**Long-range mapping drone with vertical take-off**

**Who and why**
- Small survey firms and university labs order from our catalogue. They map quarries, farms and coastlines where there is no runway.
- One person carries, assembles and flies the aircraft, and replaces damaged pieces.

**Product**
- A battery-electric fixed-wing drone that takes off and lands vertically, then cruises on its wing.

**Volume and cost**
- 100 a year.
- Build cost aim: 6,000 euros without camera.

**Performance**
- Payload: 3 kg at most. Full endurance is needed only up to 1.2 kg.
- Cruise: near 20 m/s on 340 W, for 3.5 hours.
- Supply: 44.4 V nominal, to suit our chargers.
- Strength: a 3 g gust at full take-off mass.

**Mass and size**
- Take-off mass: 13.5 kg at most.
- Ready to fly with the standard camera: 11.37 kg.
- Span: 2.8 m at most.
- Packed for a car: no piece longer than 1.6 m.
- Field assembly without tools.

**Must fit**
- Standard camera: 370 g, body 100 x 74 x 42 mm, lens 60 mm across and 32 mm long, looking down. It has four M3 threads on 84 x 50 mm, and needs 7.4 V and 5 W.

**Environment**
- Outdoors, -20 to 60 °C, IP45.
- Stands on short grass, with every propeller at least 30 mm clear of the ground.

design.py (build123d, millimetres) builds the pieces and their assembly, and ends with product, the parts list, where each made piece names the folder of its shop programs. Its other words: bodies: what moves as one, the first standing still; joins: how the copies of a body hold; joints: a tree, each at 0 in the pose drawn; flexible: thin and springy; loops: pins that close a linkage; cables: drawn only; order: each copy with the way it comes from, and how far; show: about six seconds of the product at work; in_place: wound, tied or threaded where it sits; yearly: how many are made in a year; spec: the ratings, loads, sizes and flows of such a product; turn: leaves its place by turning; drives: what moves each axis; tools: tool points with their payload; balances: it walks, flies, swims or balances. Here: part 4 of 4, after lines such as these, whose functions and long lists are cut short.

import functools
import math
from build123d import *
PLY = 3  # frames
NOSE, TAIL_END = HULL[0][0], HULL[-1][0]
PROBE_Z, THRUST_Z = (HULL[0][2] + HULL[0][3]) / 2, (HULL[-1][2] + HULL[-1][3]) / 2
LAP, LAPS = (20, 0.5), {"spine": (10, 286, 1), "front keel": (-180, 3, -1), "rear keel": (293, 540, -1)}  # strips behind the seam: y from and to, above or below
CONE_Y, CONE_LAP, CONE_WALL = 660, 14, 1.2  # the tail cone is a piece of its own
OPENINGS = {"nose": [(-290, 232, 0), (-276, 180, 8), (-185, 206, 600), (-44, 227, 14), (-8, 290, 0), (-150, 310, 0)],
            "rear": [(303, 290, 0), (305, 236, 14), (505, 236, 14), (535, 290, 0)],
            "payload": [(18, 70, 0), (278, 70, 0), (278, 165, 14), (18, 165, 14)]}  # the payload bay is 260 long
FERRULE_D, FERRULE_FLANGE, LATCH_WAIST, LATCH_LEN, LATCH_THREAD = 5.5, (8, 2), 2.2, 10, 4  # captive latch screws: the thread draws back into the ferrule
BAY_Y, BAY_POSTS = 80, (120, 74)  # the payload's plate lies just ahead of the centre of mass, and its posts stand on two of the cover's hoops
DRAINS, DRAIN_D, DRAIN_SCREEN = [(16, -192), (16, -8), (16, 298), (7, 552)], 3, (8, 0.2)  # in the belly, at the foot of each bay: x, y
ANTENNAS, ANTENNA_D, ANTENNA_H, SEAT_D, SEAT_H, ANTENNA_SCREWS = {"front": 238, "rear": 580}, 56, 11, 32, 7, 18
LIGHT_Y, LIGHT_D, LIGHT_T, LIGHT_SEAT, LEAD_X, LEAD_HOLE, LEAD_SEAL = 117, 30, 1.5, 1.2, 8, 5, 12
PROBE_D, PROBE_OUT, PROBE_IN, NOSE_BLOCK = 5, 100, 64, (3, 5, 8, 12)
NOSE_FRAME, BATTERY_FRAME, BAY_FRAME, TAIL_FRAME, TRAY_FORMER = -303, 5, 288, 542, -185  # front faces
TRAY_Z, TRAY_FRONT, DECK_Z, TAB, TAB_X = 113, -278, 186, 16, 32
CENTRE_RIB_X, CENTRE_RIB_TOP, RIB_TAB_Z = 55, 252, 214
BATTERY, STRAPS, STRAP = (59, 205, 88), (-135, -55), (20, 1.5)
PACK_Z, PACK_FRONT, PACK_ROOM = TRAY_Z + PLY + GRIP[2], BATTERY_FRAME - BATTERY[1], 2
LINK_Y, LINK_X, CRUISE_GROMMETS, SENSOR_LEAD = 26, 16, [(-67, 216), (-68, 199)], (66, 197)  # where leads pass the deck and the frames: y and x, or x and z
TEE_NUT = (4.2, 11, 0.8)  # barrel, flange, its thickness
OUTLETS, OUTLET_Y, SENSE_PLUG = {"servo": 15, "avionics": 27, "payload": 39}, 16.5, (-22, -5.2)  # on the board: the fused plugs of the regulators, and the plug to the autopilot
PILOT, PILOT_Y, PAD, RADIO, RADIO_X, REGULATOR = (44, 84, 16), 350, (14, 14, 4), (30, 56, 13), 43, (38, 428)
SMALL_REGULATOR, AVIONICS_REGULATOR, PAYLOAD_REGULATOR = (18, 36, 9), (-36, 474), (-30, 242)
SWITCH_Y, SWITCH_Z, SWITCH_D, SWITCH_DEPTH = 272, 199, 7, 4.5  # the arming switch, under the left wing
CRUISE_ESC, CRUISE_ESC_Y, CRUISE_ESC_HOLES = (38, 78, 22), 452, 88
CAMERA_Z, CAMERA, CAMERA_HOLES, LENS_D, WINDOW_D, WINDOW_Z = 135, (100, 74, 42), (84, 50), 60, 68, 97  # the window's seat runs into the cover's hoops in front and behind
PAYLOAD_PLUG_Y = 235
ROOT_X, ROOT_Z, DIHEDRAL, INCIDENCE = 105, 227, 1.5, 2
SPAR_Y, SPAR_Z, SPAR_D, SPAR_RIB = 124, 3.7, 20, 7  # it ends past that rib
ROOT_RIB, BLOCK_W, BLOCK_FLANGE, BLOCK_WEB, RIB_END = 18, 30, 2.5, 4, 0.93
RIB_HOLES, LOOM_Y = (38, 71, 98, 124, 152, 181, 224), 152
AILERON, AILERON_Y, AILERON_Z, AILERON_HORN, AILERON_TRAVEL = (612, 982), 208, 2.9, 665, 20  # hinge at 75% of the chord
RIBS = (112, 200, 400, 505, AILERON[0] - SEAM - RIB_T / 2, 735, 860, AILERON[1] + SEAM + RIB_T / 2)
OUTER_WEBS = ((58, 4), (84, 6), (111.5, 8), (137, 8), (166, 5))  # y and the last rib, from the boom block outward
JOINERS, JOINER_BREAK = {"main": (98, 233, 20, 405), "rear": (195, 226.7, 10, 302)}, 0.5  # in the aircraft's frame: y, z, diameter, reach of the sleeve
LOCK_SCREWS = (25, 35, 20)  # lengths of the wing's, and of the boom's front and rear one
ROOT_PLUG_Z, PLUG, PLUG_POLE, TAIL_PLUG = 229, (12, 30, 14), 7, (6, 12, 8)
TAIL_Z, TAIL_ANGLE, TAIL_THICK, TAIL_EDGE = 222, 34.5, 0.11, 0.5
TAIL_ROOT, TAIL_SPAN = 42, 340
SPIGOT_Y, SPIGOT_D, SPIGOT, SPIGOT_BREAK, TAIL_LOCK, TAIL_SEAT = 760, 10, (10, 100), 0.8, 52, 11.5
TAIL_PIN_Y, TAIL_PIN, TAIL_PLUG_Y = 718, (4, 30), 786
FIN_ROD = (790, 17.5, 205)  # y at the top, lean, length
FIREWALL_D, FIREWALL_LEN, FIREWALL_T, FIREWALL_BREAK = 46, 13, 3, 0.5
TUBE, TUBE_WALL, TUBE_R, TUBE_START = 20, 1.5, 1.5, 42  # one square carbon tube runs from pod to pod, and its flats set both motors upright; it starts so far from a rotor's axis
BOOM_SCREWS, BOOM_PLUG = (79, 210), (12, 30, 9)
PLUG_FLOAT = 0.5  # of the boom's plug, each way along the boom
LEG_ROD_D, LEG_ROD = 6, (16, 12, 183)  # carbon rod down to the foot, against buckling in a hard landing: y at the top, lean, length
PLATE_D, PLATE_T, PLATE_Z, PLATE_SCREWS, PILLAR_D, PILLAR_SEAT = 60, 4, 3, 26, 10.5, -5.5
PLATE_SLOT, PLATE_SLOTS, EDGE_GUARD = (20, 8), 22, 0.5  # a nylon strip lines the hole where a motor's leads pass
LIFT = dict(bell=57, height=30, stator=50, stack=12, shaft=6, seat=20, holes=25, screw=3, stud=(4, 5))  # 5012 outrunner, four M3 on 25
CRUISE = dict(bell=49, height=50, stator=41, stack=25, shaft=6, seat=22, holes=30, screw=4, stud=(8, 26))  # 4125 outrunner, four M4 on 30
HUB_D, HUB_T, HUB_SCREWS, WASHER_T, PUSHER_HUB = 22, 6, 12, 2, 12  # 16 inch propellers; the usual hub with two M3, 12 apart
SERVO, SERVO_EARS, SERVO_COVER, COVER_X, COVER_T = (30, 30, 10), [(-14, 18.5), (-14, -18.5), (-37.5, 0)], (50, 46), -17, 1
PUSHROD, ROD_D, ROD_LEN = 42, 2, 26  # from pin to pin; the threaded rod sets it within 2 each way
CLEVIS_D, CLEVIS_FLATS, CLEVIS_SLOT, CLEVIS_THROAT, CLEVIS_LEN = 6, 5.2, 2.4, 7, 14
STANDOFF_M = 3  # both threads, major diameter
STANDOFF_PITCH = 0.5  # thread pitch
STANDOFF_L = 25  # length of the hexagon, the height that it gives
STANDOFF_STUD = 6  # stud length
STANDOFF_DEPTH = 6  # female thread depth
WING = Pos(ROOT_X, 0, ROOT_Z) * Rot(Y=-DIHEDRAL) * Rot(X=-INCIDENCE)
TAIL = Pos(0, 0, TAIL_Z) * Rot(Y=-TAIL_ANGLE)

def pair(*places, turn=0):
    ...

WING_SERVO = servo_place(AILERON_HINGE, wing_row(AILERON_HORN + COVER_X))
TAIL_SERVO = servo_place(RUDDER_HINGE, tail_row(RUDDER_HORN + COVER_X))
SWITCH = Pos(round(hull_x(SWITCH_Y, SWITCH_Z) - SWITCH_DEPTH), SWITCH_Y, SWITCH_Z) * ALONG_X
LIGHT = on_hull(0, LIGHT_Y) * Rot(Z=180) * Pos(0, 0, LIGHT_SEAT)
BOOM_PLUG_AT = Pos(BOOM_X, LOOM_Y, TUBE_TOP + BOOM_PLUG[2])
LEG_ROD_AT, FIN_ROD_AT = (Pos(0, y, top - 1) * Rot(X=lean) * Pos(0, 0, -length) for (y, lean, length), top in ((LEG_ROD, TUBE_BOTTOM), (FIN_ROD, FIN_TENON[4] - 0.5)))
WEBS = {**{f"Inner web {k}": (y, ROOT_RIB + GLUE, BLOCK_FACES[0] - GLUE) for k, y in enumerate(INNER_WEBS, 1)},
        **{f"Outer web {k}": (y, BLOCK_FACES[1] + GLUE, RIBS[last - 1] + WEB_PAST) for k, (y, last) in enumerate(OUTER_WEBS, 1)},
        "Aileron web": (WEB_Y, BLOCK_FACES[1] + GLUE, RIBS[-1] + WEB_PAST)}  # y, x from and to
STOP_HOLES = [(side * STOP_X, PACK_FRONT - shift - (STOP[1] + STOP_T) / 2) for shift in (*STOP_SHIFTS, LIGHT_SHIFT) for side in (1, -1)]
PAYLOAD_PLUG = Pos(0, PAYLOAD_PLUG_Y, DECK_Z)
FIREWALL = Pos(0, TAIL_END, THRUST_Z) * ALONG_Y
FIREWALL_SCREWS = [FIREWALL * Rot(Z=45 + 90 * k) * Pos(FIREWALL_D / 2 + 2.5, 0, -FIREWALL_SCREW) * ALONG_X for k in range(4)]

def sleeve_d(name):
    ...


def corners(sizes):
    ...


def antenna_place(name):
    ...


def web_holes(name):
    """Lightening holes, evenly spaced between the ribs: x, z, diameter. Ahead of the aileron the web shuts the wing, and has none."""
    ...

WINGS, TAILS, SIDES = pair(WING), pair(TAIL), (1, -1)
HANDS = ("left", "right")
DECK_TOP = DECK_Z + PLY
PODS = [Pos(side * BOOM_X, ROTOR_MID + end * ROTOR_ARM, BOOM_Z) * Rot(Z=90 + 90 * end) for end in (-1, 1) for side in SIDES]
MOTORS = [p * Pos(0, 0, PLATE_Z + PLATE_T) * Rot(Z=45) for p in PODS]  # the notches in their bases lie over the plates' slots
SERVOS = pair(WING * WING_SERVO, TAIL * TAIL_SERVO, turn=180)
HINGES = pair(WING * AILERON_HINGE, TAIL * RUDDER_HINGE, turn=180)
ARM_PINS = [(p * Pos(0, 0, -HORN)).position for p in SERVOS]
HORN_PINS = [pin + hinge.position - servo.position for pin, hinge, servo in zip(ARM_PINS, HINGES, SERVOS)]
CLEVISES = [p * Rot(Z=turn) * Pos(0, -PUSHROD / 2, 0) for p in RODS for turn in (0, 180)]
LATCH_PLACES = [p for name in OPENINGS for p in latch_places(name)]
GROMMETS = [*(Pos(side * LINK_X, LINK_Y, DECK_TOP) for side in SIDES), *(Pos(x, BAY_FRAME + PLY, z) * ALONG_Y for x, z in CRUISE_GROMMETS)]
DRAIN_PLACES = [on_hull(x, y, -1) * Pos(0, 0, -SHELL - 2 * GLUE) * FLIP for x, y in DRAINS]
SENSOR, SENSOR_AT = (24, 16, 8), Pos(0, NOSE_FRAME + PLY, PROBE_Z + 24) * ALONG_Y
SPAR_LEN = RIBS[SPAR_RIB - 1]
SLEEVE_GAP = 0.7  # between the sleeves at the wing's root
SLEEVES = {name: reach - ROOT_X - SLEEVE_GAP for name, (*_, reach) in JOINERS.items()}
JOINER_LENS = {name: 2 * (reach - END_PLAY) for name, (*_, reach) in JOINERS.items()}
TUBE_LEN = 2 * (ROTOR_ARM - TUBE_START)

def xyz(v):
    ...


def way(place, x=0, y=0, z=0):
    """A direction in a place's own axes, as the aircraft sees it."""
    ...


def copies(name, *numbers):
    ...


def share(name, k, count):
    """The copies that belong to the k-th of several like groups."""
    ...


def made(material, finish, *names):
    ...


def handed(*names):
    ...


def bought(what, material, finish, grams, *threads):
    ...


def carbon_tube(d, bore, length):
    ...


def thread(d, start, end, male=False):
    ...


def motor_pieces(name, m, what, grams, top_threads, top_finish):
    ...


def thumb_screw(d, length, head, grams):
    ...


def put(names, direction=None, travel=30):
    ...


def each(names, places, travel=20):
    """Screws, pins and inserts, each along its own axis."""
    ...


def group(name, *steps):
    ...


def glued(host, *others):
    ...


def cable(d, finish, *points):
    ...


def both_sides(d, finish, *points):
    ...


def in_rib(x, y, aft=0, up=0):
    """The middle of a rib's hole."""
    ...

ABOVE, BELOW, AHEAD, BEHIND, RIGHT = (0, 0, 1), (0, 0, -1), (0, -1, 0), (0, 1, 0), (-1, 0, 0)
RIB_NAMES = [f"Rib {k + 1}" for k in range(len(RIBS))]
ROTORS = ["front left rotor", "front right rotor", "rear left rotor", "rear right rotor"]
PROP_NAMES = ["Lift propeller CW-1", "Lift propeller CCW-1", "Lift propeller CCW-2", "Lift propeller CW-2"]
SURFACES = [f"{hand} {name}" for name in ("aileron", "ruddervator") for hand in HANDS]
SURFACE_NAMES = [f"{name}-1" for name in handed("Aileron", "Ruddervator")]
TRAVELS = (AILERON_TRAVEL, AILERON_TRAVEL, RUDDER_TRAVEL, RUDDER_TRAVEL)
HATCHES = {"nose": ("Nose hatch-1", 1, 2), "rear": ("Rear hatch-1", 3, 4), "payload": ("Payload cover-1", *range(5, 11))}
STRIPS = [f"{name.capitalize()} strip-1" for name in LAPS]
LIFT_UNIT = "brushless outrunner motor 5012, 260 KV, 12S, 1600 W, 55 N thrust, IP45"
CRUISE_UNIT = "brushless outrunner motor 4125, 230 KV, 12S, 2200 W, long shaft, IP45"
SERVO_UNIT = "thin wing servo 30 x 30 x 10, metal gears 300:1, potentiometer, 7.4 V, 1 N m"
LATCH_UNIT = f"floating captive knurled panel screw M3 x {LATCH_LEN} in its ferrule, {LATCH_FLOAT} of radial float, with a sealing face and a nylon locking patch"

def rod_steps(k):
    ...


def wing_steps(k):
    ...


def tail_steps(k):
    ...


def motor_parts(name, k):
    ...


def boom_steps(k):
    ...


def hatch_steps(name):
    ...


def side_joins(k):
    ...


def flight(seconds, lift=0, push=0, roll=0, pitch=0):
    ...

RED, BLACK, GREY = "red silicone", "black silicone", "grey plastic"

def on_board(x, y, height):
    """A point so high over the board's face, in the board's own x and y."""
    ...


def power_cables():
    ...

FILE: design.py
def signal_cables():
    level, front, back = DECK_TOP + PAD[2] + 8, PILOT_Y - PILOT[1] / 2, PILOT_Y + PILOT[1] / 2
    low, servo_lead, sensor_x, sensor_z = DECK_TOP + 6, Pos(-SERVO[0] - 4, 9, 0.5), *SENSOR_LEAD
    socket = BOOM_PLUG_AT * Pos(0, 0, BOOM_PLUG[2] / 2 + 1)
    crossing = web_holes(f"Outer web {len(OUTER_WEBS)}")[-3]
    return [*both_sides(3.5, GREY, (18, front, level), (24, BAY_FRAME, 207), (32, 215, 217), (42, 172, 218), (CENTRE_RIB_X, LOOM_Y + 8, 219), (76, LOOM_Y, ROOT_PLUG_Z - 4), (ROOT_X - PLUG[2], LOOM_Y, ROOT_PLUG_Z)),
            *both_sides(3.5, GREY, (ROOT_X + PLUG[2], LOOM_Y, ROOT_PLUG_Z), (ROOT_X + 34, LOOM_Y, ROOT_PLUG_Z + 2), *(in_rib(at, LOOM_Y, 0, 4) for at in RIBS[:2]),
                        socket * Pos(-26, 0, 0), socket * Pos(-BOOM_PLUG[0] / 2, 0, 0)),
            *both_sides(3.5, GREY, socket * Pos(BOOM_PLUG[0] / 2, 0, 0), socket * Pos(BLOCK_W, 0, 0), in_rib(RIBS[2], LOOM_Y), in_rib(RIBS[3], LOOM_Y), in_rib(crossing[0] - 10, LOOM_Y),
                        in_rib(crossing[0], OUTER_WEBS[-1][0]), in_rib(crossing[0] + 10, RIB_HOLES[-2], -2), in_rib(RIBS[4] - 4, RIB_HOLES[-2], -2),
                        WING * WING_SERVO * servo_lead * Pos(-12, 0, 0), WING * WING_SERVO * servo_lead),
            *both_sides(3.5, GREY, (16, back, level), (23, 410, 210), (25, 450, 215), (22, TAIL_FRAME, 222), (13, CONE_Y, 238), (11, SPIGOT_Y - 5, TAIL_Z + 27), TAIL * Pos(TAIL_ROOT - 22, TAIL_PLUG_Y - 4, 6),
                        TAIL * Pos(TAIL_ROOT - TAIL_PLUG[2], TAIL_PLUG_Y, 0)),
            *both_sides(3.5, GREY, TAIL * Pos(TAIL_ROOT + TAIL_PLUG[2], TAIL_PLUG_Y, 0), TAIL * TAIL_SERVO * servo_lead * Pos(-20, 0, 0), TAIL * TAIL_SERVO * servo_lead),
            cable(2.5, GREY, (0, back, level), (0, CRUISE_ESC_Y - CRUISE_ESC[1] / 2, level + 2)),
            cable(3, RED, (REGULATOR[0] - RADIO[0] / 2, back + 14, low + 2), (13, back + 11, low + 3), (9, back, level)),
            cable(3, RED, (AVIONICS_REGULATOR[0] + 5, AVIONICS_REGULATOR[1] - SMALL_REGULATOR[1] / 2, low), (-25, 440, 210), (-23, 412, 213), (-12, back + 9, level + 2), (-9, back, level)),
            cable(3, RED, (PAYLOAD_REGULATOR[0] + 5, PAYLOAD_REGULATOR[1] - SMALL_REGULATOR[1] / 2, DECK_Z - 5), (-20, 209, 181), (-13, 201, 190), (-8, 212, 203), (-2, PAYLOAD_PLUG_Y - 9, 206), PAYLOAD_PLUG * Pos(0, -3, TAIL_PLUG[2])),
            cable(3, GREY, on_board(*SENSE_PLUG, 6), (17, 72, 195), (4, 79, 192), (3, 100, 192), (3, 150, 192), (12, 226, 208), (-6, 266, 209), (-10, BAY_FRAME, 204), (-10, front, level)),
            *both_sides(3.5, GREY, (PILOT[0] / 2, PILOT_Y, level - 3), (RADIO_X - RADIO[0] / 2, PILOT_Y, level - 3)),
            cable(2, GREY, SWITCH * Pos(0, 0, -10), (63, SWITCH_Y - 9, 207), (CENTRE_RIB_X, SWITCH_Y - 15, 211), (38, SWITCH_Y - 6, 212), (28, BAY_FRAME, 211), (14, front, level)),
            cable(2.5, BLACK, (RADIO_X, PILOT_Y - RADIO[1] / 2, low), (32, BAY_FRAME, 222), (14, ANTENNAS["front"] + 10, 245), (LEAD_X, ANTENNAS["front"], 262), antenna_place("front") * Pos(LEAD_X, 0, 0)),
            cable(2.5, BLACK, (RADIO_X + 4, PILOT_Y + RADIO[1] / 2, low), (RADIO_X + 3, 398, 207), (36, 460, 214), (20, TAIL_FRAME, 232), (LEAD_X + 2, ANTENNAS["rear"] - 8, 242), (LEAD_X, ANTENNAS["rear"], 254),
                  antenna_place("rear") * Pos(LEAD_X, 0, 0)),
            cable(2, GREY, (10, front, level), (14, BAY_FRAME, 210), (14, 220, 246), (LEAD_X, LIGHT_Y + 14, 252), (LEAD_X, LIGHT_Y, 263), LIGHT * Pos(LEAD_X, 0, 0)),
            cable(2.5, GREY, SENSOR_AT * Pos(SENSOR[0] / 2, 0, SENSOR[2] / 2), (32, -282, 166), (62, -250, 160), (76, -200, 166), (78, -100, 186), (sensor_x, BATTERY_FRAME - 8, sensor_z), (sensor_x, BATTERY_FRAME + 10, sensor_z),
                  (61, 200, 197), (60, 228, 203), (CENTRE_RIB_X, 246, 207), (22, 276, 203), (5, front, level)),
            cable(4, GREY, (20, BAY_Y + CAMERA[1] / 2, CAMERA_Z + 25), (32, 212, 150), (22, 246, 132), (-14, 244, 130), (-12, 230, 152), PAYLOAD_PLUG * Pos(0, 0, -TAIL_PLUG[2] - 8), PAYLOAD_PLUG * Pos(0, 0, -TAIL_PLUG[2])),
            cable(4, GREY, PAYLOAD_PLUG * Pos(0, 0, TAIL_PLUG[2]), PAYLOAD_PLUG * Pos(0, 6, 17), (-2, BAY_FRAME - 12, 204), (-4, front, level)),
            *both_sides(3, "clear silicone", (1.5, NOSE + PROBE_IN, PROBE_Z), (4, NOSE_FRAME + 22, PROBE_Z + 2), (5, NOSE_FRAME + 31, PROBE_Z + 12), (5, NOSE_FRAME + 23, PROBE_Z + 23), SENSOR_AT * Pos(5, 0, SENSOR[2]))]


product = {
    "name": "VTOL fixed-wing drone",
    "yearly": 100,
    "balances": True,
    "pieces": {
        **made("ASA", "#e3e6e8 paint", *handed("Fuselage", "Wing upper skin", "Wing lower skin"), "Servo cover"),
        **made("ASA", "#e3e6e8 plastic", *RIB_NAMES, *WEBS, "Main sleeve cap", "Rear sleeve cap"),
        **made("rubber EPDM", "black rubber", "Leg pad", "Fin pad"),
        **made("PA12", "#e3e6e8 paint", "Tail cone", "Ventral fin", "Nose hatch", "Rear hatch", "Payload cover", "Front antenna seat", "Rear antenna seat", "Light bezel", "Fin leg", "Boom arm",
               *handed("Root fairing", "Wing tip", "Aileron", "Tail panel", "Ruddervator", "Boom saddle")),
        **made("PA12", "grey plastic", "Nose block", "Switch mount", "Battery stop", "Hinge socket", "Nose rim", "Rear rim", "Payload rim", *handed("Air duct", "Root rib", "Boom block", "Servo frame")),
        **made("plywood", "plywood", "Nose frame", "Tray former", "Battery frame", "Bay frame", "Tail frame", "Battery tray", "Centre deck", "Avionics deck", "Centre rib",
               "Camera plate", "Board guard", "Board shelf"),
        **made("aluminium 6061-T6", "anodised aluminium", "Probe socket", "Screw bush", "Firewall", "Motor plate", "Wing tie", "Pod sleeve", "Front hardpoint", "Rear hardpoint", "Boom yoke"),
        **made("aluminium 6061-T6", "black anodised", "Propeller washer"),
        **made("aluminium 7075-T6", "anodised aluminium", "Tail spigot"),
        **made("FR4", "green", "Power board"),
        "Main joiner": carbon_tube(JOINERS["main"][2], 17, JOINER_LENS["main"]),
        "Rear joiner": carbon_tube(JOINERS["rear"][2], 8, JOINER_LENS["rear"]),
        **{f"{name.title()} centre sleeve": carbon_tube(sleeve_d(name), JOINERS[name][2] + 0.1, 2 * (ROOT_X - SLEEVE_GAP)) for name in JOINERS},
        **{f"{name.title()} wing sleeve": carbon_tube(sleeve_d(name), JOINERS[name][2] + 0.1, SLEEVES[name]) for name in JOINERS},
        "Wing spar": carbon_tube(SPAR_D, SPAR_D - 2, SPAR_LEN),
        **{name: bought(f"pultruded carbon fibre rod {LEG_ROD_D} x {length}", "carbon fibre", "black plastic", round(math.pi / 4 * LEG_ROD_D ** 2 * length * 1.55e-3))
           for name, length in (("Leg rod", LEG_ROD[2]), ("Fin rod", FIN_ROD[2]))},
        **{f"{name.capitalize()} strip": bought(f"glass-epoxy strip {LAP[0]} x {LAP[1]} x {end - start}", "glass-epoxy", "#cfd6b8 plastic", round((end - start) * LAP[0] * LAP[1] * 1.85e-3, 1))
           for name, (start, end, _) in LAPS.items()},
        "Boom tube": bought(f"roll-wrapped square carbon fibre tube {TUBE} x {TUBE} x {TUBE_WALL} x {TUBE_LEN}", "carbon fibre", "black plastic", round(4 * (TUBE - TUBE_WALL) * TUBE_WALL * TUBE_LEN * 1.55e-3)),
        **motor_pieces("Lift", LIFT, LIFT_UNIT, (30, 115, 55, 25), [thread(3, (side * HUB_SCREWS / 2, 0, LIFT["height"]), (side * HUB_SCREWS / 2, 0, LIFT["height"] - 5)) for side in SIDES], "aluminium"),
        **motor_pieces("Cruise", CRUISE, CRUISE_UNIT, (35, 195, 105, 40), [thread(8, (0, 0, CRUISE["height"] + 8), (0, 0, CRUISE["height"] + CRUISE["stud"][1]), True)], "black anodised"),
        "Lift propeller CW": bought("carbon propeller 16 x 5.4, clockwise", "carbon fibre", "black plastic", 28),
        "Lift propeller CCW": bought("carbon propeller 16 x 5.4, anticlockwise", "carbon fibre", "black plastic", 28),
        "Pusher propeller": bought("carbon pusher propeller 16 x 12", "carbon fibre", "black plastic", 42),
        "Lift controller": bought("brushless speed controller ESC 60 A, 12S, sensorless, potted, IP45", "aluminium", "black anodised", 32),
        "Cruise controller": bought("brushless speed controller ESC 115 A, 12S, sensorless, with heat sink", "aluminium", "black anodised", 120),
        "Servo": bought(SERVO_UNIT, "aluminium", "black anodised", 23),
        "Servo arm": bought(SERVO_UNIT, "aluminium", "aluminium", 1.5),
        "Pushrod": {"bought": f"ROD M2x{ROD_LEN}", "finish": "stainless steel"},
        "Clevis": bought("clevis M2 for a 2 mm pin", "aluminium", "black anodised", 0.9, thread(2, (0, CLEVIS_LEN, 0), (0, CLEVIS_THROAT, 0))),
        "Clevis pin": bought("headed pin 2 x 6.5, grooved for an E-clip", "stainless steel 303", "stainless steel", 0.2),
        "Clevis clip": {"bought": "DIN6799 1.5", "finish": "stainless steel"},
        "Clevis nut": {"bought": "ISO4032 M2", "finish": "stainless steel"},
        "Battery": bought("lithium-ion battery pack 6S, 22.2 V, 27 Ah, with protection board and thermistor", "lithium cells in PVC sleeve", "#2a3340 plastic", 2400),
        "Main fuse": bought("MIDI bolt-down fuse 150 A, 58 V, in its covered holder", "PA6-GF30", "black plastic", 28),
        "Grommet": {**bought("rubber grommet for a 12 mm hole, 12 x 8, 3 mm panel", "rubber", "black rubber", 1.03), "flexible": True},
        **{f"{name} edge guard": bought(f"self-adhesive nylon edge guard strip {width} x {EDGE_GUARD} x {length}", "PA6", "black plastic", 0.1)
           for name, width, length in (("Plate", PLATE_T, 48), ("Firewall", FIREWALL_T, 26))},
        "Drain screen": bought(f"self-adhesive polyester mesh disc {DRAIN_SCREEN[0]}, 0.5 mm openings", "PET", "black plastic", 0.02),
        "Battery grip": bought("self-adhesive anti-slip rubber strip 116 x 30 x 1", "rubber", "black rubber", 4),
        "Battery strap": bought("hook-and-loop battery strap 20 x 500", "fabric", "black fabric", 8),
        "Battery plug": bought("anti-spark battery plug, 2 poles of 10 mm, 200 A, keyed, with a latch", "PA6", "yellow plastic", 24),
        "Battery socket": bought("anti-spark battery socket, 2 poles of 10 mm, 200 A, keyed, with a latch", "PA6", "yellow plastic", 20),
        "Power plug": bought("blind-mate plug, 2 floating poles of 100 A and 7 signal poles, keyed", "PBT-GF30", "black plastic", 10),
        "Power socket": bought("blind-mate socket, 2 poles of 100 A and 7 signal poles, keyed", "PBT-GF30", "black plastic", 9),
        "Boom plug": bought(f"blind-mate plug with side entry, 2 poles of 100 A and 3 signal poles that float {PLUG_FLOAT} each way, keyed", "PBT-GF30", "black plastic", 9),
        "Boom socket": bought("blind-mate socket with side entry, 2 poles of 100 A and 3 signal poles, keyed", "PBT-GF30", "black plastic", 8),
        "Tail plug": bought("servo plug, 3 poles, 5 A, keyed", "PBT-GF30", "black plastic", 1),
        "Tail socket": bought("servo socket, 3 poles, 5 A, keyed", "PBT-GF30", "black plastic", 1),
        "Payload plug": bought("latching plug, 6 poles, 2 A, keyed", "PBT-GF30", "black plastic", 1),
        "Payload socket": bought("latching socket, 6 poles, 2 A, keyed", "PBT-GF30", "black plastic", 1),
        "Autopilot": bought("autopilot with gyros, accelerometers, barometer and compass, 5 V 3 W", "aluminium", "orange anodised", 75),
        "Satellite receiver": bought("dual-antenna RTK satellite receiver, 5 V 1 W", "ABS", "dark grey plastic", 30),
        "Radio": bought("control and telemetry radio with built-in aerial, 5 V 2 W", "ABS", "black plastic", 35),
        "Servo regulator": bought("step-down regulator, 12S in, 7.4 V 8 A out", "aluminium", "blue anodised", 32),
        "Avionics regulator": bought("step-down regulator, 12S in, 5.3 V 3 A out", "aluminium", "blue anodised", 10),
        "Payload regulator": bought("step-down regulator, 12S in, 7.4 V out, limited to 2 A", "aluminium", "blue anodised", 10),
        "Airspeed sensor": bought("differential pressure airspeed sensor, 5 V", "ABS", "black plastic", 5),
        "Arming switch": bought("arming push switch with lamp, 7 mm", "PA6", "red plastic", 3),
        "Night light": bought("flat LED strobe light 30 mm, 5 V 0.5 W", "PC", "#e3e6e8 plastic", 3),
        "Front antenna": bought("satellite antenna puck 56 mm", "ASA", "#d5d7da plastic", 25),
        "Rear antenna": bought("satellite antenna puck 56 mm", "ASA", "black plastic", 25),
        "Pitot probe": bought(f"pitot-static probe {PROBE_D} x {PROBE_OUT + PROBE_IN}", "aluminium", "aluminium", 8),
        "Camera": bought("mapping camera with lens, 7.4 V 5 W", "magnesium", "black paint", 370, *[thread(3, (x, y, 0), (x, y, 7)) for x, y in corners(CAMERA_HOLES)]),
        "Camera window": bought(f"optical glass disc {WINDOW_D} x 2", "glass", "clear", 18),
        "Damping pad": bought("self-adhesive damping foam pad 14 x 14 x 4", "foam", "black foam", 0.3),
        **{f"{name.title()} gasket": bought(f"self-adhesive soft EPDM foam sealing tape 4 x 3, 5 kPa, for the {name} opening", "foam", "black foam", 1) for name in OPENINGS},
        "Antenna gasket": bought("self-adhesive EPDM foam sealing ring 12 x 5 x 3", "foam", "black foam", 0.1),
        "Latch screw": bought(LATCH_UNIT, "stainless steel 303", "stainless steel", 1.5, thread(3, (0, 0, LATCH_THREAD - LATCH_LEN), (0, 0, -LATCH_LEN), True)),
        "Latch ferrule": bought(LATCH_UNIT, "aluminium", "anodised aluminium", 0.4),
        "Stop screw": thumb_screw(3, 8, 8, 2.3),
        "Tail lock screw": thumb_screw(3, 12, 8, 2.5),
        **{name: thumb_screw(5, length, 12, round(7.5 + 0.15 * length)) for name, length in zip(("Wing lock screw", "Front boom screw", "Rear boom screw"), LOCK_SCREWS)},
        "Board standoff": bought(f"male-female hexagon standoff M3 x {STANDOFF_L} + {STANDOFF_STUD}, 5.5 across flats, brass", "brass", "brass", 5.57,  # set with thread lock
                                 thread(STANDOFF_M, (0, 0, -1.5 * STANDOFF_PITCH), (0, 0, -STANDOFF_STUD), True), thread(STANDOFF_M, (0, 0, STANDOFF_L), (0, 0, STANDOFF_L - STANDOFF_DEPTH))),
        **{name: {"bought": "INSERT M3x5"} for name in ("Latch insert", "Antenna insert", "Post insert")},
        **{name: {"bought": "ISO7380 M3x8", "finish": "stainless steel"} for name in ("Post screw", "Camera screw, thread lock", "Lift motor screw, thread lock")},
        **{f"{name} screw, thread lock": {"bought": "ISO7380 M3x6", "finish": "stainless steel"} for name in ("Guard", "Controller", "Firewall")},
        **{name: {"bought": "ISO4762 M3x12", "finish": "stainless steel"} for name in ("Antenna screw", "Pod screw, thread lock", "Propeller screw, thread lock")},
        "Cruise motor screw, thread lock": {"bought": "ISO4762 M4x8", "finish": "stainless steel"},
        "Servo screw": {"bought": "TAPPING 2.2x9.5", "finish": "stainless steel"},
        **{name: bought("tee nut M3 for 3 mm plywood", "steel", "zinc steel", 0.7, thread(3, (0, 0, 0.2 - PLY), (0, 0, TEE_NUT[2]))) for name in ("Deck nut", "Tray nut")},
        "Pusher nut": {"bought": "ISO7040 M8", "finish": "stainless steel"},
        "Pusher washer": {"bought": "ISO7089 M8", "finish": "stainless steel"},
        "Hinge pin": {"bought": "ISO2338 2x20", "finish": "stainless steel"},
        "Tail pin": {"bought": "ISO2338 4x30", "finish": "stainless steel"},
    },
    "bodies": {
        "airframe": ["Fuselage left-1"],
        **{name: [f"Lift motor rotor-{k + 1}", f"Lift motor shaft-{k + 1}", PROP_NAMES[k], f"Propeller washer-{k + 1}", *share("Propeller screw, thread lock", k, 2)] for k, name in enumerate(ROTORS)},
        "pusher": ["Cruise motor rotor-1", "Cruise motor shaft-1", "Pusher propeller-1", "Pusher washer-1", "Pusher nut-1"],
        **{name: [SURFACE_NAMES[k]] for k, name in enumerate(SURFACES)},
        **{f"{name} arm": [f"Servo arm-{k + 1}"] for k, name in enumerate(SURFACES)},
        **{f"{name} rod": [f"Pushrod-{k + 1}", *(copy for part in ("Clevis", "Clevis nut", "Clevis pin", "Clevis clip") for copy in share(part, k, 2))] for k, name in enumerate(SURFACES)},
    },
    # "glue" is toughened epoxy between structural pieces, and adhesive tape under modules, pads, grips and gaskets
    # Blind-mate plugs, sleeves, rims, bushes, ferrules and yokes are bonded while their mates hold them in place. A wing is closed in a cradle of its own shape, which sets its twist;
    # a fillet of epoxy 4 wide backs the skins' seams and is not drawn
    "joins": [
        *side_joins(0), *side_joins(1), *glued("Fuselage left-1", "Fuselage right-1"), *glued("Ventral fin-1", "Tail cone-1", "Fin rod-1", "Fin pad-1"), *glued("Probe socket-1", "Nose block-1", "Pitot probe-1"),
        *glued("Battery frame-1", "Battery tray-1", "Centre deck-1", "Main fuse-1"), *glued("Bay frame-1", "Centre deck-1", "Avionics deck-1"), *glued("Battery tray-1", "Tray former-1", *share("Battery grip", 0, 2), *share("Tray nut", 0, len(STOP_HOLES))),
        *glued("Fuselage left-1", *share("Drain screen", 0, len(DRAINS))), *(join for lid, *numbers in HATCHES.values() for join in glued(lid, *copies("Latch ferrule", *numbers))),
        *glued("Avionics deck-1", "Tail frame-1", "Satellite receiver-1", "Radio-1", "Servo regulator-1", "Avionics regulator-1", *copies("Deck nut", 5, 6), *share("Damping pad", 0, 4)), *glued("Autopilot-1", *share("Damping pad", 0, 4)),
        *glued("Centre deck-1", "Payload socket-1", "Payload regulator-1"), *glued("Board shelf-1", *share("Deck nut", 0, 4)), *glued("Nose frame-1", "Airspeed sensor-1", "Pitot probe-1"), *glued("Payload cover-1", "Camera window-1"), *glued("Light bezel-1", "Night light-1"),
        *glued("Switch mount-1", "Fuselage left-1", "Arming switch-1"), ["Payload plug-1", "Payload socket-1", "press"],
        *([f"Antenna gasket-{k + 1}", f"{name.title()} antenna seat-1", "glue"] for k, name in enumerate(ANTENNAS)),
        *([f"{name.title()} gasket-1", f"{name.title()} rim-1", "glue"] for name in OPENINGS),
        *([insert, f"{name.title()} rim-1", "press"] for name, (_, *numbers) in HATCHES.items() for insert in copies("Latch insert", *numbers)),
        *([insert, f"{name.title()} antenna seat-1", "press"] for k, name in enumerate(ANTENNAS) for insert in share("Antenna insert", k, 2)),
        *([insert, "Payload cover-1", "press"] for insert in share("Post insert", 0, 4)),
        *([f"Plate edge guard-{k + 1}", f"Motor plate-{k + 1}", "glue"] for k in range(len(PODS))), *glued("Firewall-1", "Firewall edge guard-1"),
        *([f"Grommet-{n}", "Centre deck-1" if n <= len(SIDES) else "Bay frame-1", "snap"] for n in range(1, len(GROMMETS) + 1)),
        *([f"Clevis clip-{n}", f"Clevis pin-{n}", "clamp"] for n in range(1, len(CLEVISES) + 1)),
    ],
    "joints": [
        *({"name": name, "type": "hinge", "on": "airframe", "moves": name, "at": xyz(p.position), "axis": ABOVE} for name, p in zip(ROTORS, MOTORS)),
        {"name": "pusher", "type": "hinge", "on": "airframe", "moves": "pusher", "at": xyz(FIREWALL.position), "axis": BEHIND},
        *({"name": f"{name} servo", "type": "hinge", "on": "airframe", "moves": f"{name} arm", "at": xyz(p.position), "axis": way(p, x=1), "range": [-travel, travel]}
          for name, p, travel in zip(SURFACES, SERVOS, TRAVELS)),
        *({"name": f"{name} rod", "type": "hinge", "on": f"{name} arm", "moves": f"{name} rod", "at": xyz(pin), "axis": way(p, x=1)} for name, p, pin in zip(SURFACES, SERVOS, ARM_PINS)),
        *({"name": name, "type": "hinge", "on": "airframe", "moves": name, "at": xyz(p.position), "axis": way(p, x=1)} for name, p in zip(SURFACES, HINGES)),
    ],
    "loops": [{"between": [f"{name} rod", name], "at": xyz(pin), "axis": way(p, x=1)} for name, p, pin in zip(SURFACES, SERVOS, HORN_PINS)],
    "drives": [
        *({"joint": name, "by": [f"Lift motor stator-{k + 1}", f"Lift motor rotor-{k + 1}"], "rated": 0.9, "peak": 1.8, "speed": 51000} for k, name in enumerate(ROTORS)),
        {"joint": "pusher", "by": ["Cruise motor stator-1", "Cruise motor rotor-1"], "rated": 1.4, "peak": 2.8, "speed": 48000},
        *({"joint": f"{name} servo", "by": [f"Servo-{k + 1}", f"Servo arm-{k + 1}"], "rated": 0.35, "peak": 1.0, "speed": 460} for k, name in enumerate(SURFACES)),
    ],
    "tools": [{"on": "Camera plate-1", "at": [0, BAY_Y, CAMERA_Z], "payload_kg": 3}],
    # Rails
    # 44.4 V: 65 A in hover, 115 A in transition, and 194 A for seconds with all five motors at full power. Both packs lie in series with the 150 A fuse between them, and feed
    #   the power board (200 A) by 200 A anti-spark plugs and 8 AWG. Every heavy lead ends in a ring lug, screwed to a terminal on the board.
    #   Each wing takes 72 A at most, by 10 AWG and 100 A root and boom plugs, and 12 AWG from there to each 60 A controller in its pod; three phase leads run on to each lift motor.
    #   The 115 A cruise controller takes 50 A at most, by 10 AWG along the decks; its phase leads run through the tail cone, the firewall and the motor's base to the windings.
    #   The motors' branches have no fuses of their own, as an open one would drop the aircraft. Each of the three regulators has a plug and a fuse in a holder on the power board.
    # 7.4 V, 8 A (fuse 3 A): from the servo regulator by the autopilot's servo rail to four servos, through the root and tail plugs. It also backs up the autopilot's supply.
    # 5.3 V, 3 A (fuse 1 A): from the avionics regulator to autopilot, satellite receiver, radio, airspeed sensor and night light.
    # 7.4 V, 2 A (fuse 1 A): from the payload regulator through the payload plug to the camera, and to nothing else.
    # Signals: the autopilot commands five controllers and four servos (grey leads), and reads current and voltage from the power board.
    # The motors have no brake or encoder. The arming switch and the radio's kill command stop them; pulling a battery plug isolates all.
    # Ties hold the leads to frames and decks, and the leads of modules and servos end in small plugs of their own; these and the ring lugs are not drawn
    "cables": power_cables() + signal_cables(),
    "order": [
        group("centre deck", put("Centre deck-1"), put([*copies("Grommet", 1, 2), "Payload socket-1"], ABOVE, 12)),
        group("board shelf", put("Board shelf-1"), put(share("Deck nut", 0, 4), ABOVE, 12)),
        group("centre ribs", put("Centre rib-1"), put("@board shelf", RIGHT, 10), put("Centre rib-2", RIGHT, 10)),
        group("avionics deck", put("Avionics deck-1"), put(copies("Deck nut", 5, 6), BELOW, 10)),
        group("bay frame", put("Bay frame-1"), put(copies("Grommet", 3, 4), BEHIND, 12)),
        group("battery tray", put("Battery tray-1"), put(share("Tray nut", 0, len(STOP_HOLES)), BELOW, 10)),
        group("core", put("Battery frame-1"), put("@battery tray", AHEAD, 10), put("Tray former-1", BELOW, 10), put(share("Battery grip", 0, 2), ABOVE, 10),
              put(["@centre deck"], BEHIND, 10), put("@centre ribs", BEHIND, 10), put("@bay frame", BEHIND, 10), put("@avionics deck", BEHIND, 10),
              put("Tail frame-1", BEHIND, 10), put(share("Battery socket", 0, 2), AHEAD, 30)),
        group("right shell", put("Fuselage right-1"), put("Air duct right-1", (1, 0, 0), 110)),
        group("nose frame", put("Nose frame-1"), put("Airspeed sensor-1", BEHIND, 10)),
        group("cruise drive", put("Firewall-1"), put("Firewall edge guard-1", BEHIND, 8), put(motor_parts("Cruise", 0), BEHIND), put(share("Cruise motor screw, thread lock", 0, 4), AHEAD)),
        group("ventral fin", put("Ventral fin-1"), put("Fin rod-1", way(FIN_ROD_AT, z=1), FIN_ROD[2] + 10), put("Fin pad-1", BELOW, 10)),
        group("tail cone", put("Tail cone-1"), put("@ventral fin", BELOW, 50),
              *[put([f"Tail spigot-{k + 1}", f"Tail pin-{k + 1}", f"Tail socket-{k + 1}"], way(TAILS[k], x=side), 40) for k, side in enumerate(SIDES)],
              put("@cruise drive", BEHIND), *each(share("Firewall screw, thread lock", 0, 4), FIREWALL_SCREWS)),
        group("camera", put("Camera plate-1"), put("Camera-1", ABOVE, 40), put(share("Camera screw, thread lock", 0, 4), BELOW, 12)),
        group("payload module", put("Payload cover-1"), put([*share("Post insert", 0, 4), "Camera window-1"], ABOVE, 80), put("@camera", ABOVE, 80), put(share("Post screw", 0, 4), ABOVE, 50)),
        *[rod_steps(k) for k in range(len(SURFACES))],
        *wing_steps(0), *wing_steps(1), *boom_steps(0), *boom_steps(1), tail_steps(0), tail_steps(1),
        put("Fuselage left-1"), *each(share("Drain screen", 0, len(DRAINS)), DRAIN_PLACES, 10), put(["Air duct left-1", "Switch mount-1", *STRIPS], RIGHT, 110), put("Arming switch-1", RIGHT, 110), put("@core", RIGHT, 220), put("@nose frame", RIGHT, 120), put("Nose block-1", RIGHT, 60),
        put(["Nose rim-1", "Rear rim-1", "Payload rim-1"], RIGHT, 220), put("@tail cone", RIGHT, 120), put("@right shell", RIGHT, 120),
        *each(share("Latch insert", 0, len(LATCH_PLACES)), LATCH_PLACES), put(["Nose gasket-1", "Rear gasket-1"], ABOVE, 90), put("Payload gasket-1", BELOW, 90),
        put("Probe socket-1", AHEAD), put("Pitot probe-1", AHEAD, PROBE_IN + 5),
        *[put(f"Root fairing {hand}-1", (side, 0, 0), 60) for hand, side in zip(HANDS, SIDES)],
        put(["Main centre sleeve-1", "Rear centre sleeve-1", "Wing tie-1"], RIGHT, 250), *[put(f"Power socket-{k + 1}", (side, 0, 0), 20) for k, side in enumerate(SIDES)],
        put(["Front antenna seat-1", "Rear antenna seat-1", "Light bezel-1"], ABOVE), put([*share("Antenna insert", 0, 4), *share("Antenna gasket", 0, 2), "Night light-1"], ABOVE),
        put(["Front antenna-1", "Rear antenna-1"], ABOVE), put(share("Antenna screw", 0, 4), ABOVE),
        # The electrics go in, and come out again, through the hatches
        {"put": ["Main fuse-1"], "path": [[0, 30, 0], [0, 0, -120]]}, put("Power board-1", BELOW, 145), put(share("Board standoff", 0, 4), BELOW, 12), put("Board guard-1", BELOW, 120), put(share("Guard screw, thread lock", 0, 4), BELOW, 12),

        put(["Payload plug-1", "Payload regulator-1"], BELOW, 100),
        *({"put": [name], "path": [[0, 0, 16], [-x, aft, 0], [0, 0, 90]]} for name, x, aft in (("Satellite receiver-1", RADIO_X, 15), ("Radio-1", -RADIO_X, 15), ("Servo regulator-1", REGULATOR[0], 0),
                                                                                                         ("Avionics regulator-1", AVIONICS_REGULATOR[0], -20))),
        put("Cruise controller-1", ABOVE, 90), put(share("Controller screw, thread lock", 0, 2), ABOVE, 12),
        {"put": share("Damping pad", 0, 4), "path": [[0, 0, 30], [0, 25, 0], [0, 0, 60]]}, {"put": ["Autopilot-1"], "path": [[0, 0, 22], [0, 25, 0], [0, 0, 70]]},
        *({"put": [name], "turn": {"at": [0, BATTERY_FRAME, PACK_Z + BATTERY[2]], "axis": [1, 0, 0], "angle": -25}, "path": [[0, -60, 28], [0, 0, 150]]} for name in share("Battery", 0, 2)),
        {"put": share("Battery strap", 0, 2), "in_place": "threaded"}, {"put": ["Battery stop-1"], "path": [[0, 0, 93], [0, 90, 0], [0, 0, 80]]}, put(share("Stop screw", 0, 2), ABOVE, 12),
        {"put": share("Battery plug", 0, 2), "path": [[0, -50, 0], [0, 0, 60]]}, *hatch_steps("nose"), *hatch_steps("rear"), *hatch_steps("payload"),
        put("Main joiner-1", RIGHT, 520), put("Rear joiner-1", RIGHT, 420),
        *[step for k, (hand, side) in enumerate(zip(HANDS, SIDES)) for step in (
            put(f"@{hand} wing", (side, 0, 0), 310), put(f"Wing lock screw-{k + 1}", ABOVE, 35),
            put(f"@{hand} boom", BELOW, 40), put([f"Front boom screw-{k + 1}", f"Rear boom screw-{k + 1}"], ABOVE, 50),
            put(f"@{hand} tail", way(TAILS[k], x=side), 70), put(f"Tail lock screw-{k + 1}", way(TAILS[k], z=1), 15))],
        put(PROP_NAMES, ABOVE), put(share("Propeller washer", 0, 4), ABOVE), put(share("Propeller screw, thread lock", 0, 8), ABOVE),
        put("Pusher propeller-1", BEHIND, 35), put("Pusher washer-1", BEHIND), put("Pusher nut-1", BEHIND),
    ],
    "show": [flight(1.6, lift=6), flight(1.4, lift=11, push=4, pitch=-15), flight(1, lift=12, push=8, roll=20, pitch=-25),
             flight(1.2, lift=12, push=13, roll=-20, pitch=25), flight(0.8, lift=12, push=16)],
    "spec": {"size": [2500, None, None], "grams": 11370,
             "volts": 44.4, "watts": 340, "run_hours": 3.5, "celsius": [-20, 60], "use": "aircraft, outdoor",
             "ip": 45,
             # Full thrust of each drive; and in a gust of 3 g the greatest payload, and the lift of each wing outside its boom
             "loads": [*({"on": name, "newtons": 55, "way": ABOVE} for name in share("Motor plate", 0, 4)), {"on": "Firewall-1", "newtons": 74, "way": AHEAD},
                       {"on": "Camera plate-1", "newtons": 88, "way": BELOW},
                       *({"on": f"Wing spar-{k + 1}", "newtons": 125, "way": ABOVE, "at": xyz(p.position)} for k, p in enumerate(pair(WING * Pos(AILERON_HORN, SPAR_Y, SPAR_Z))))]},
}
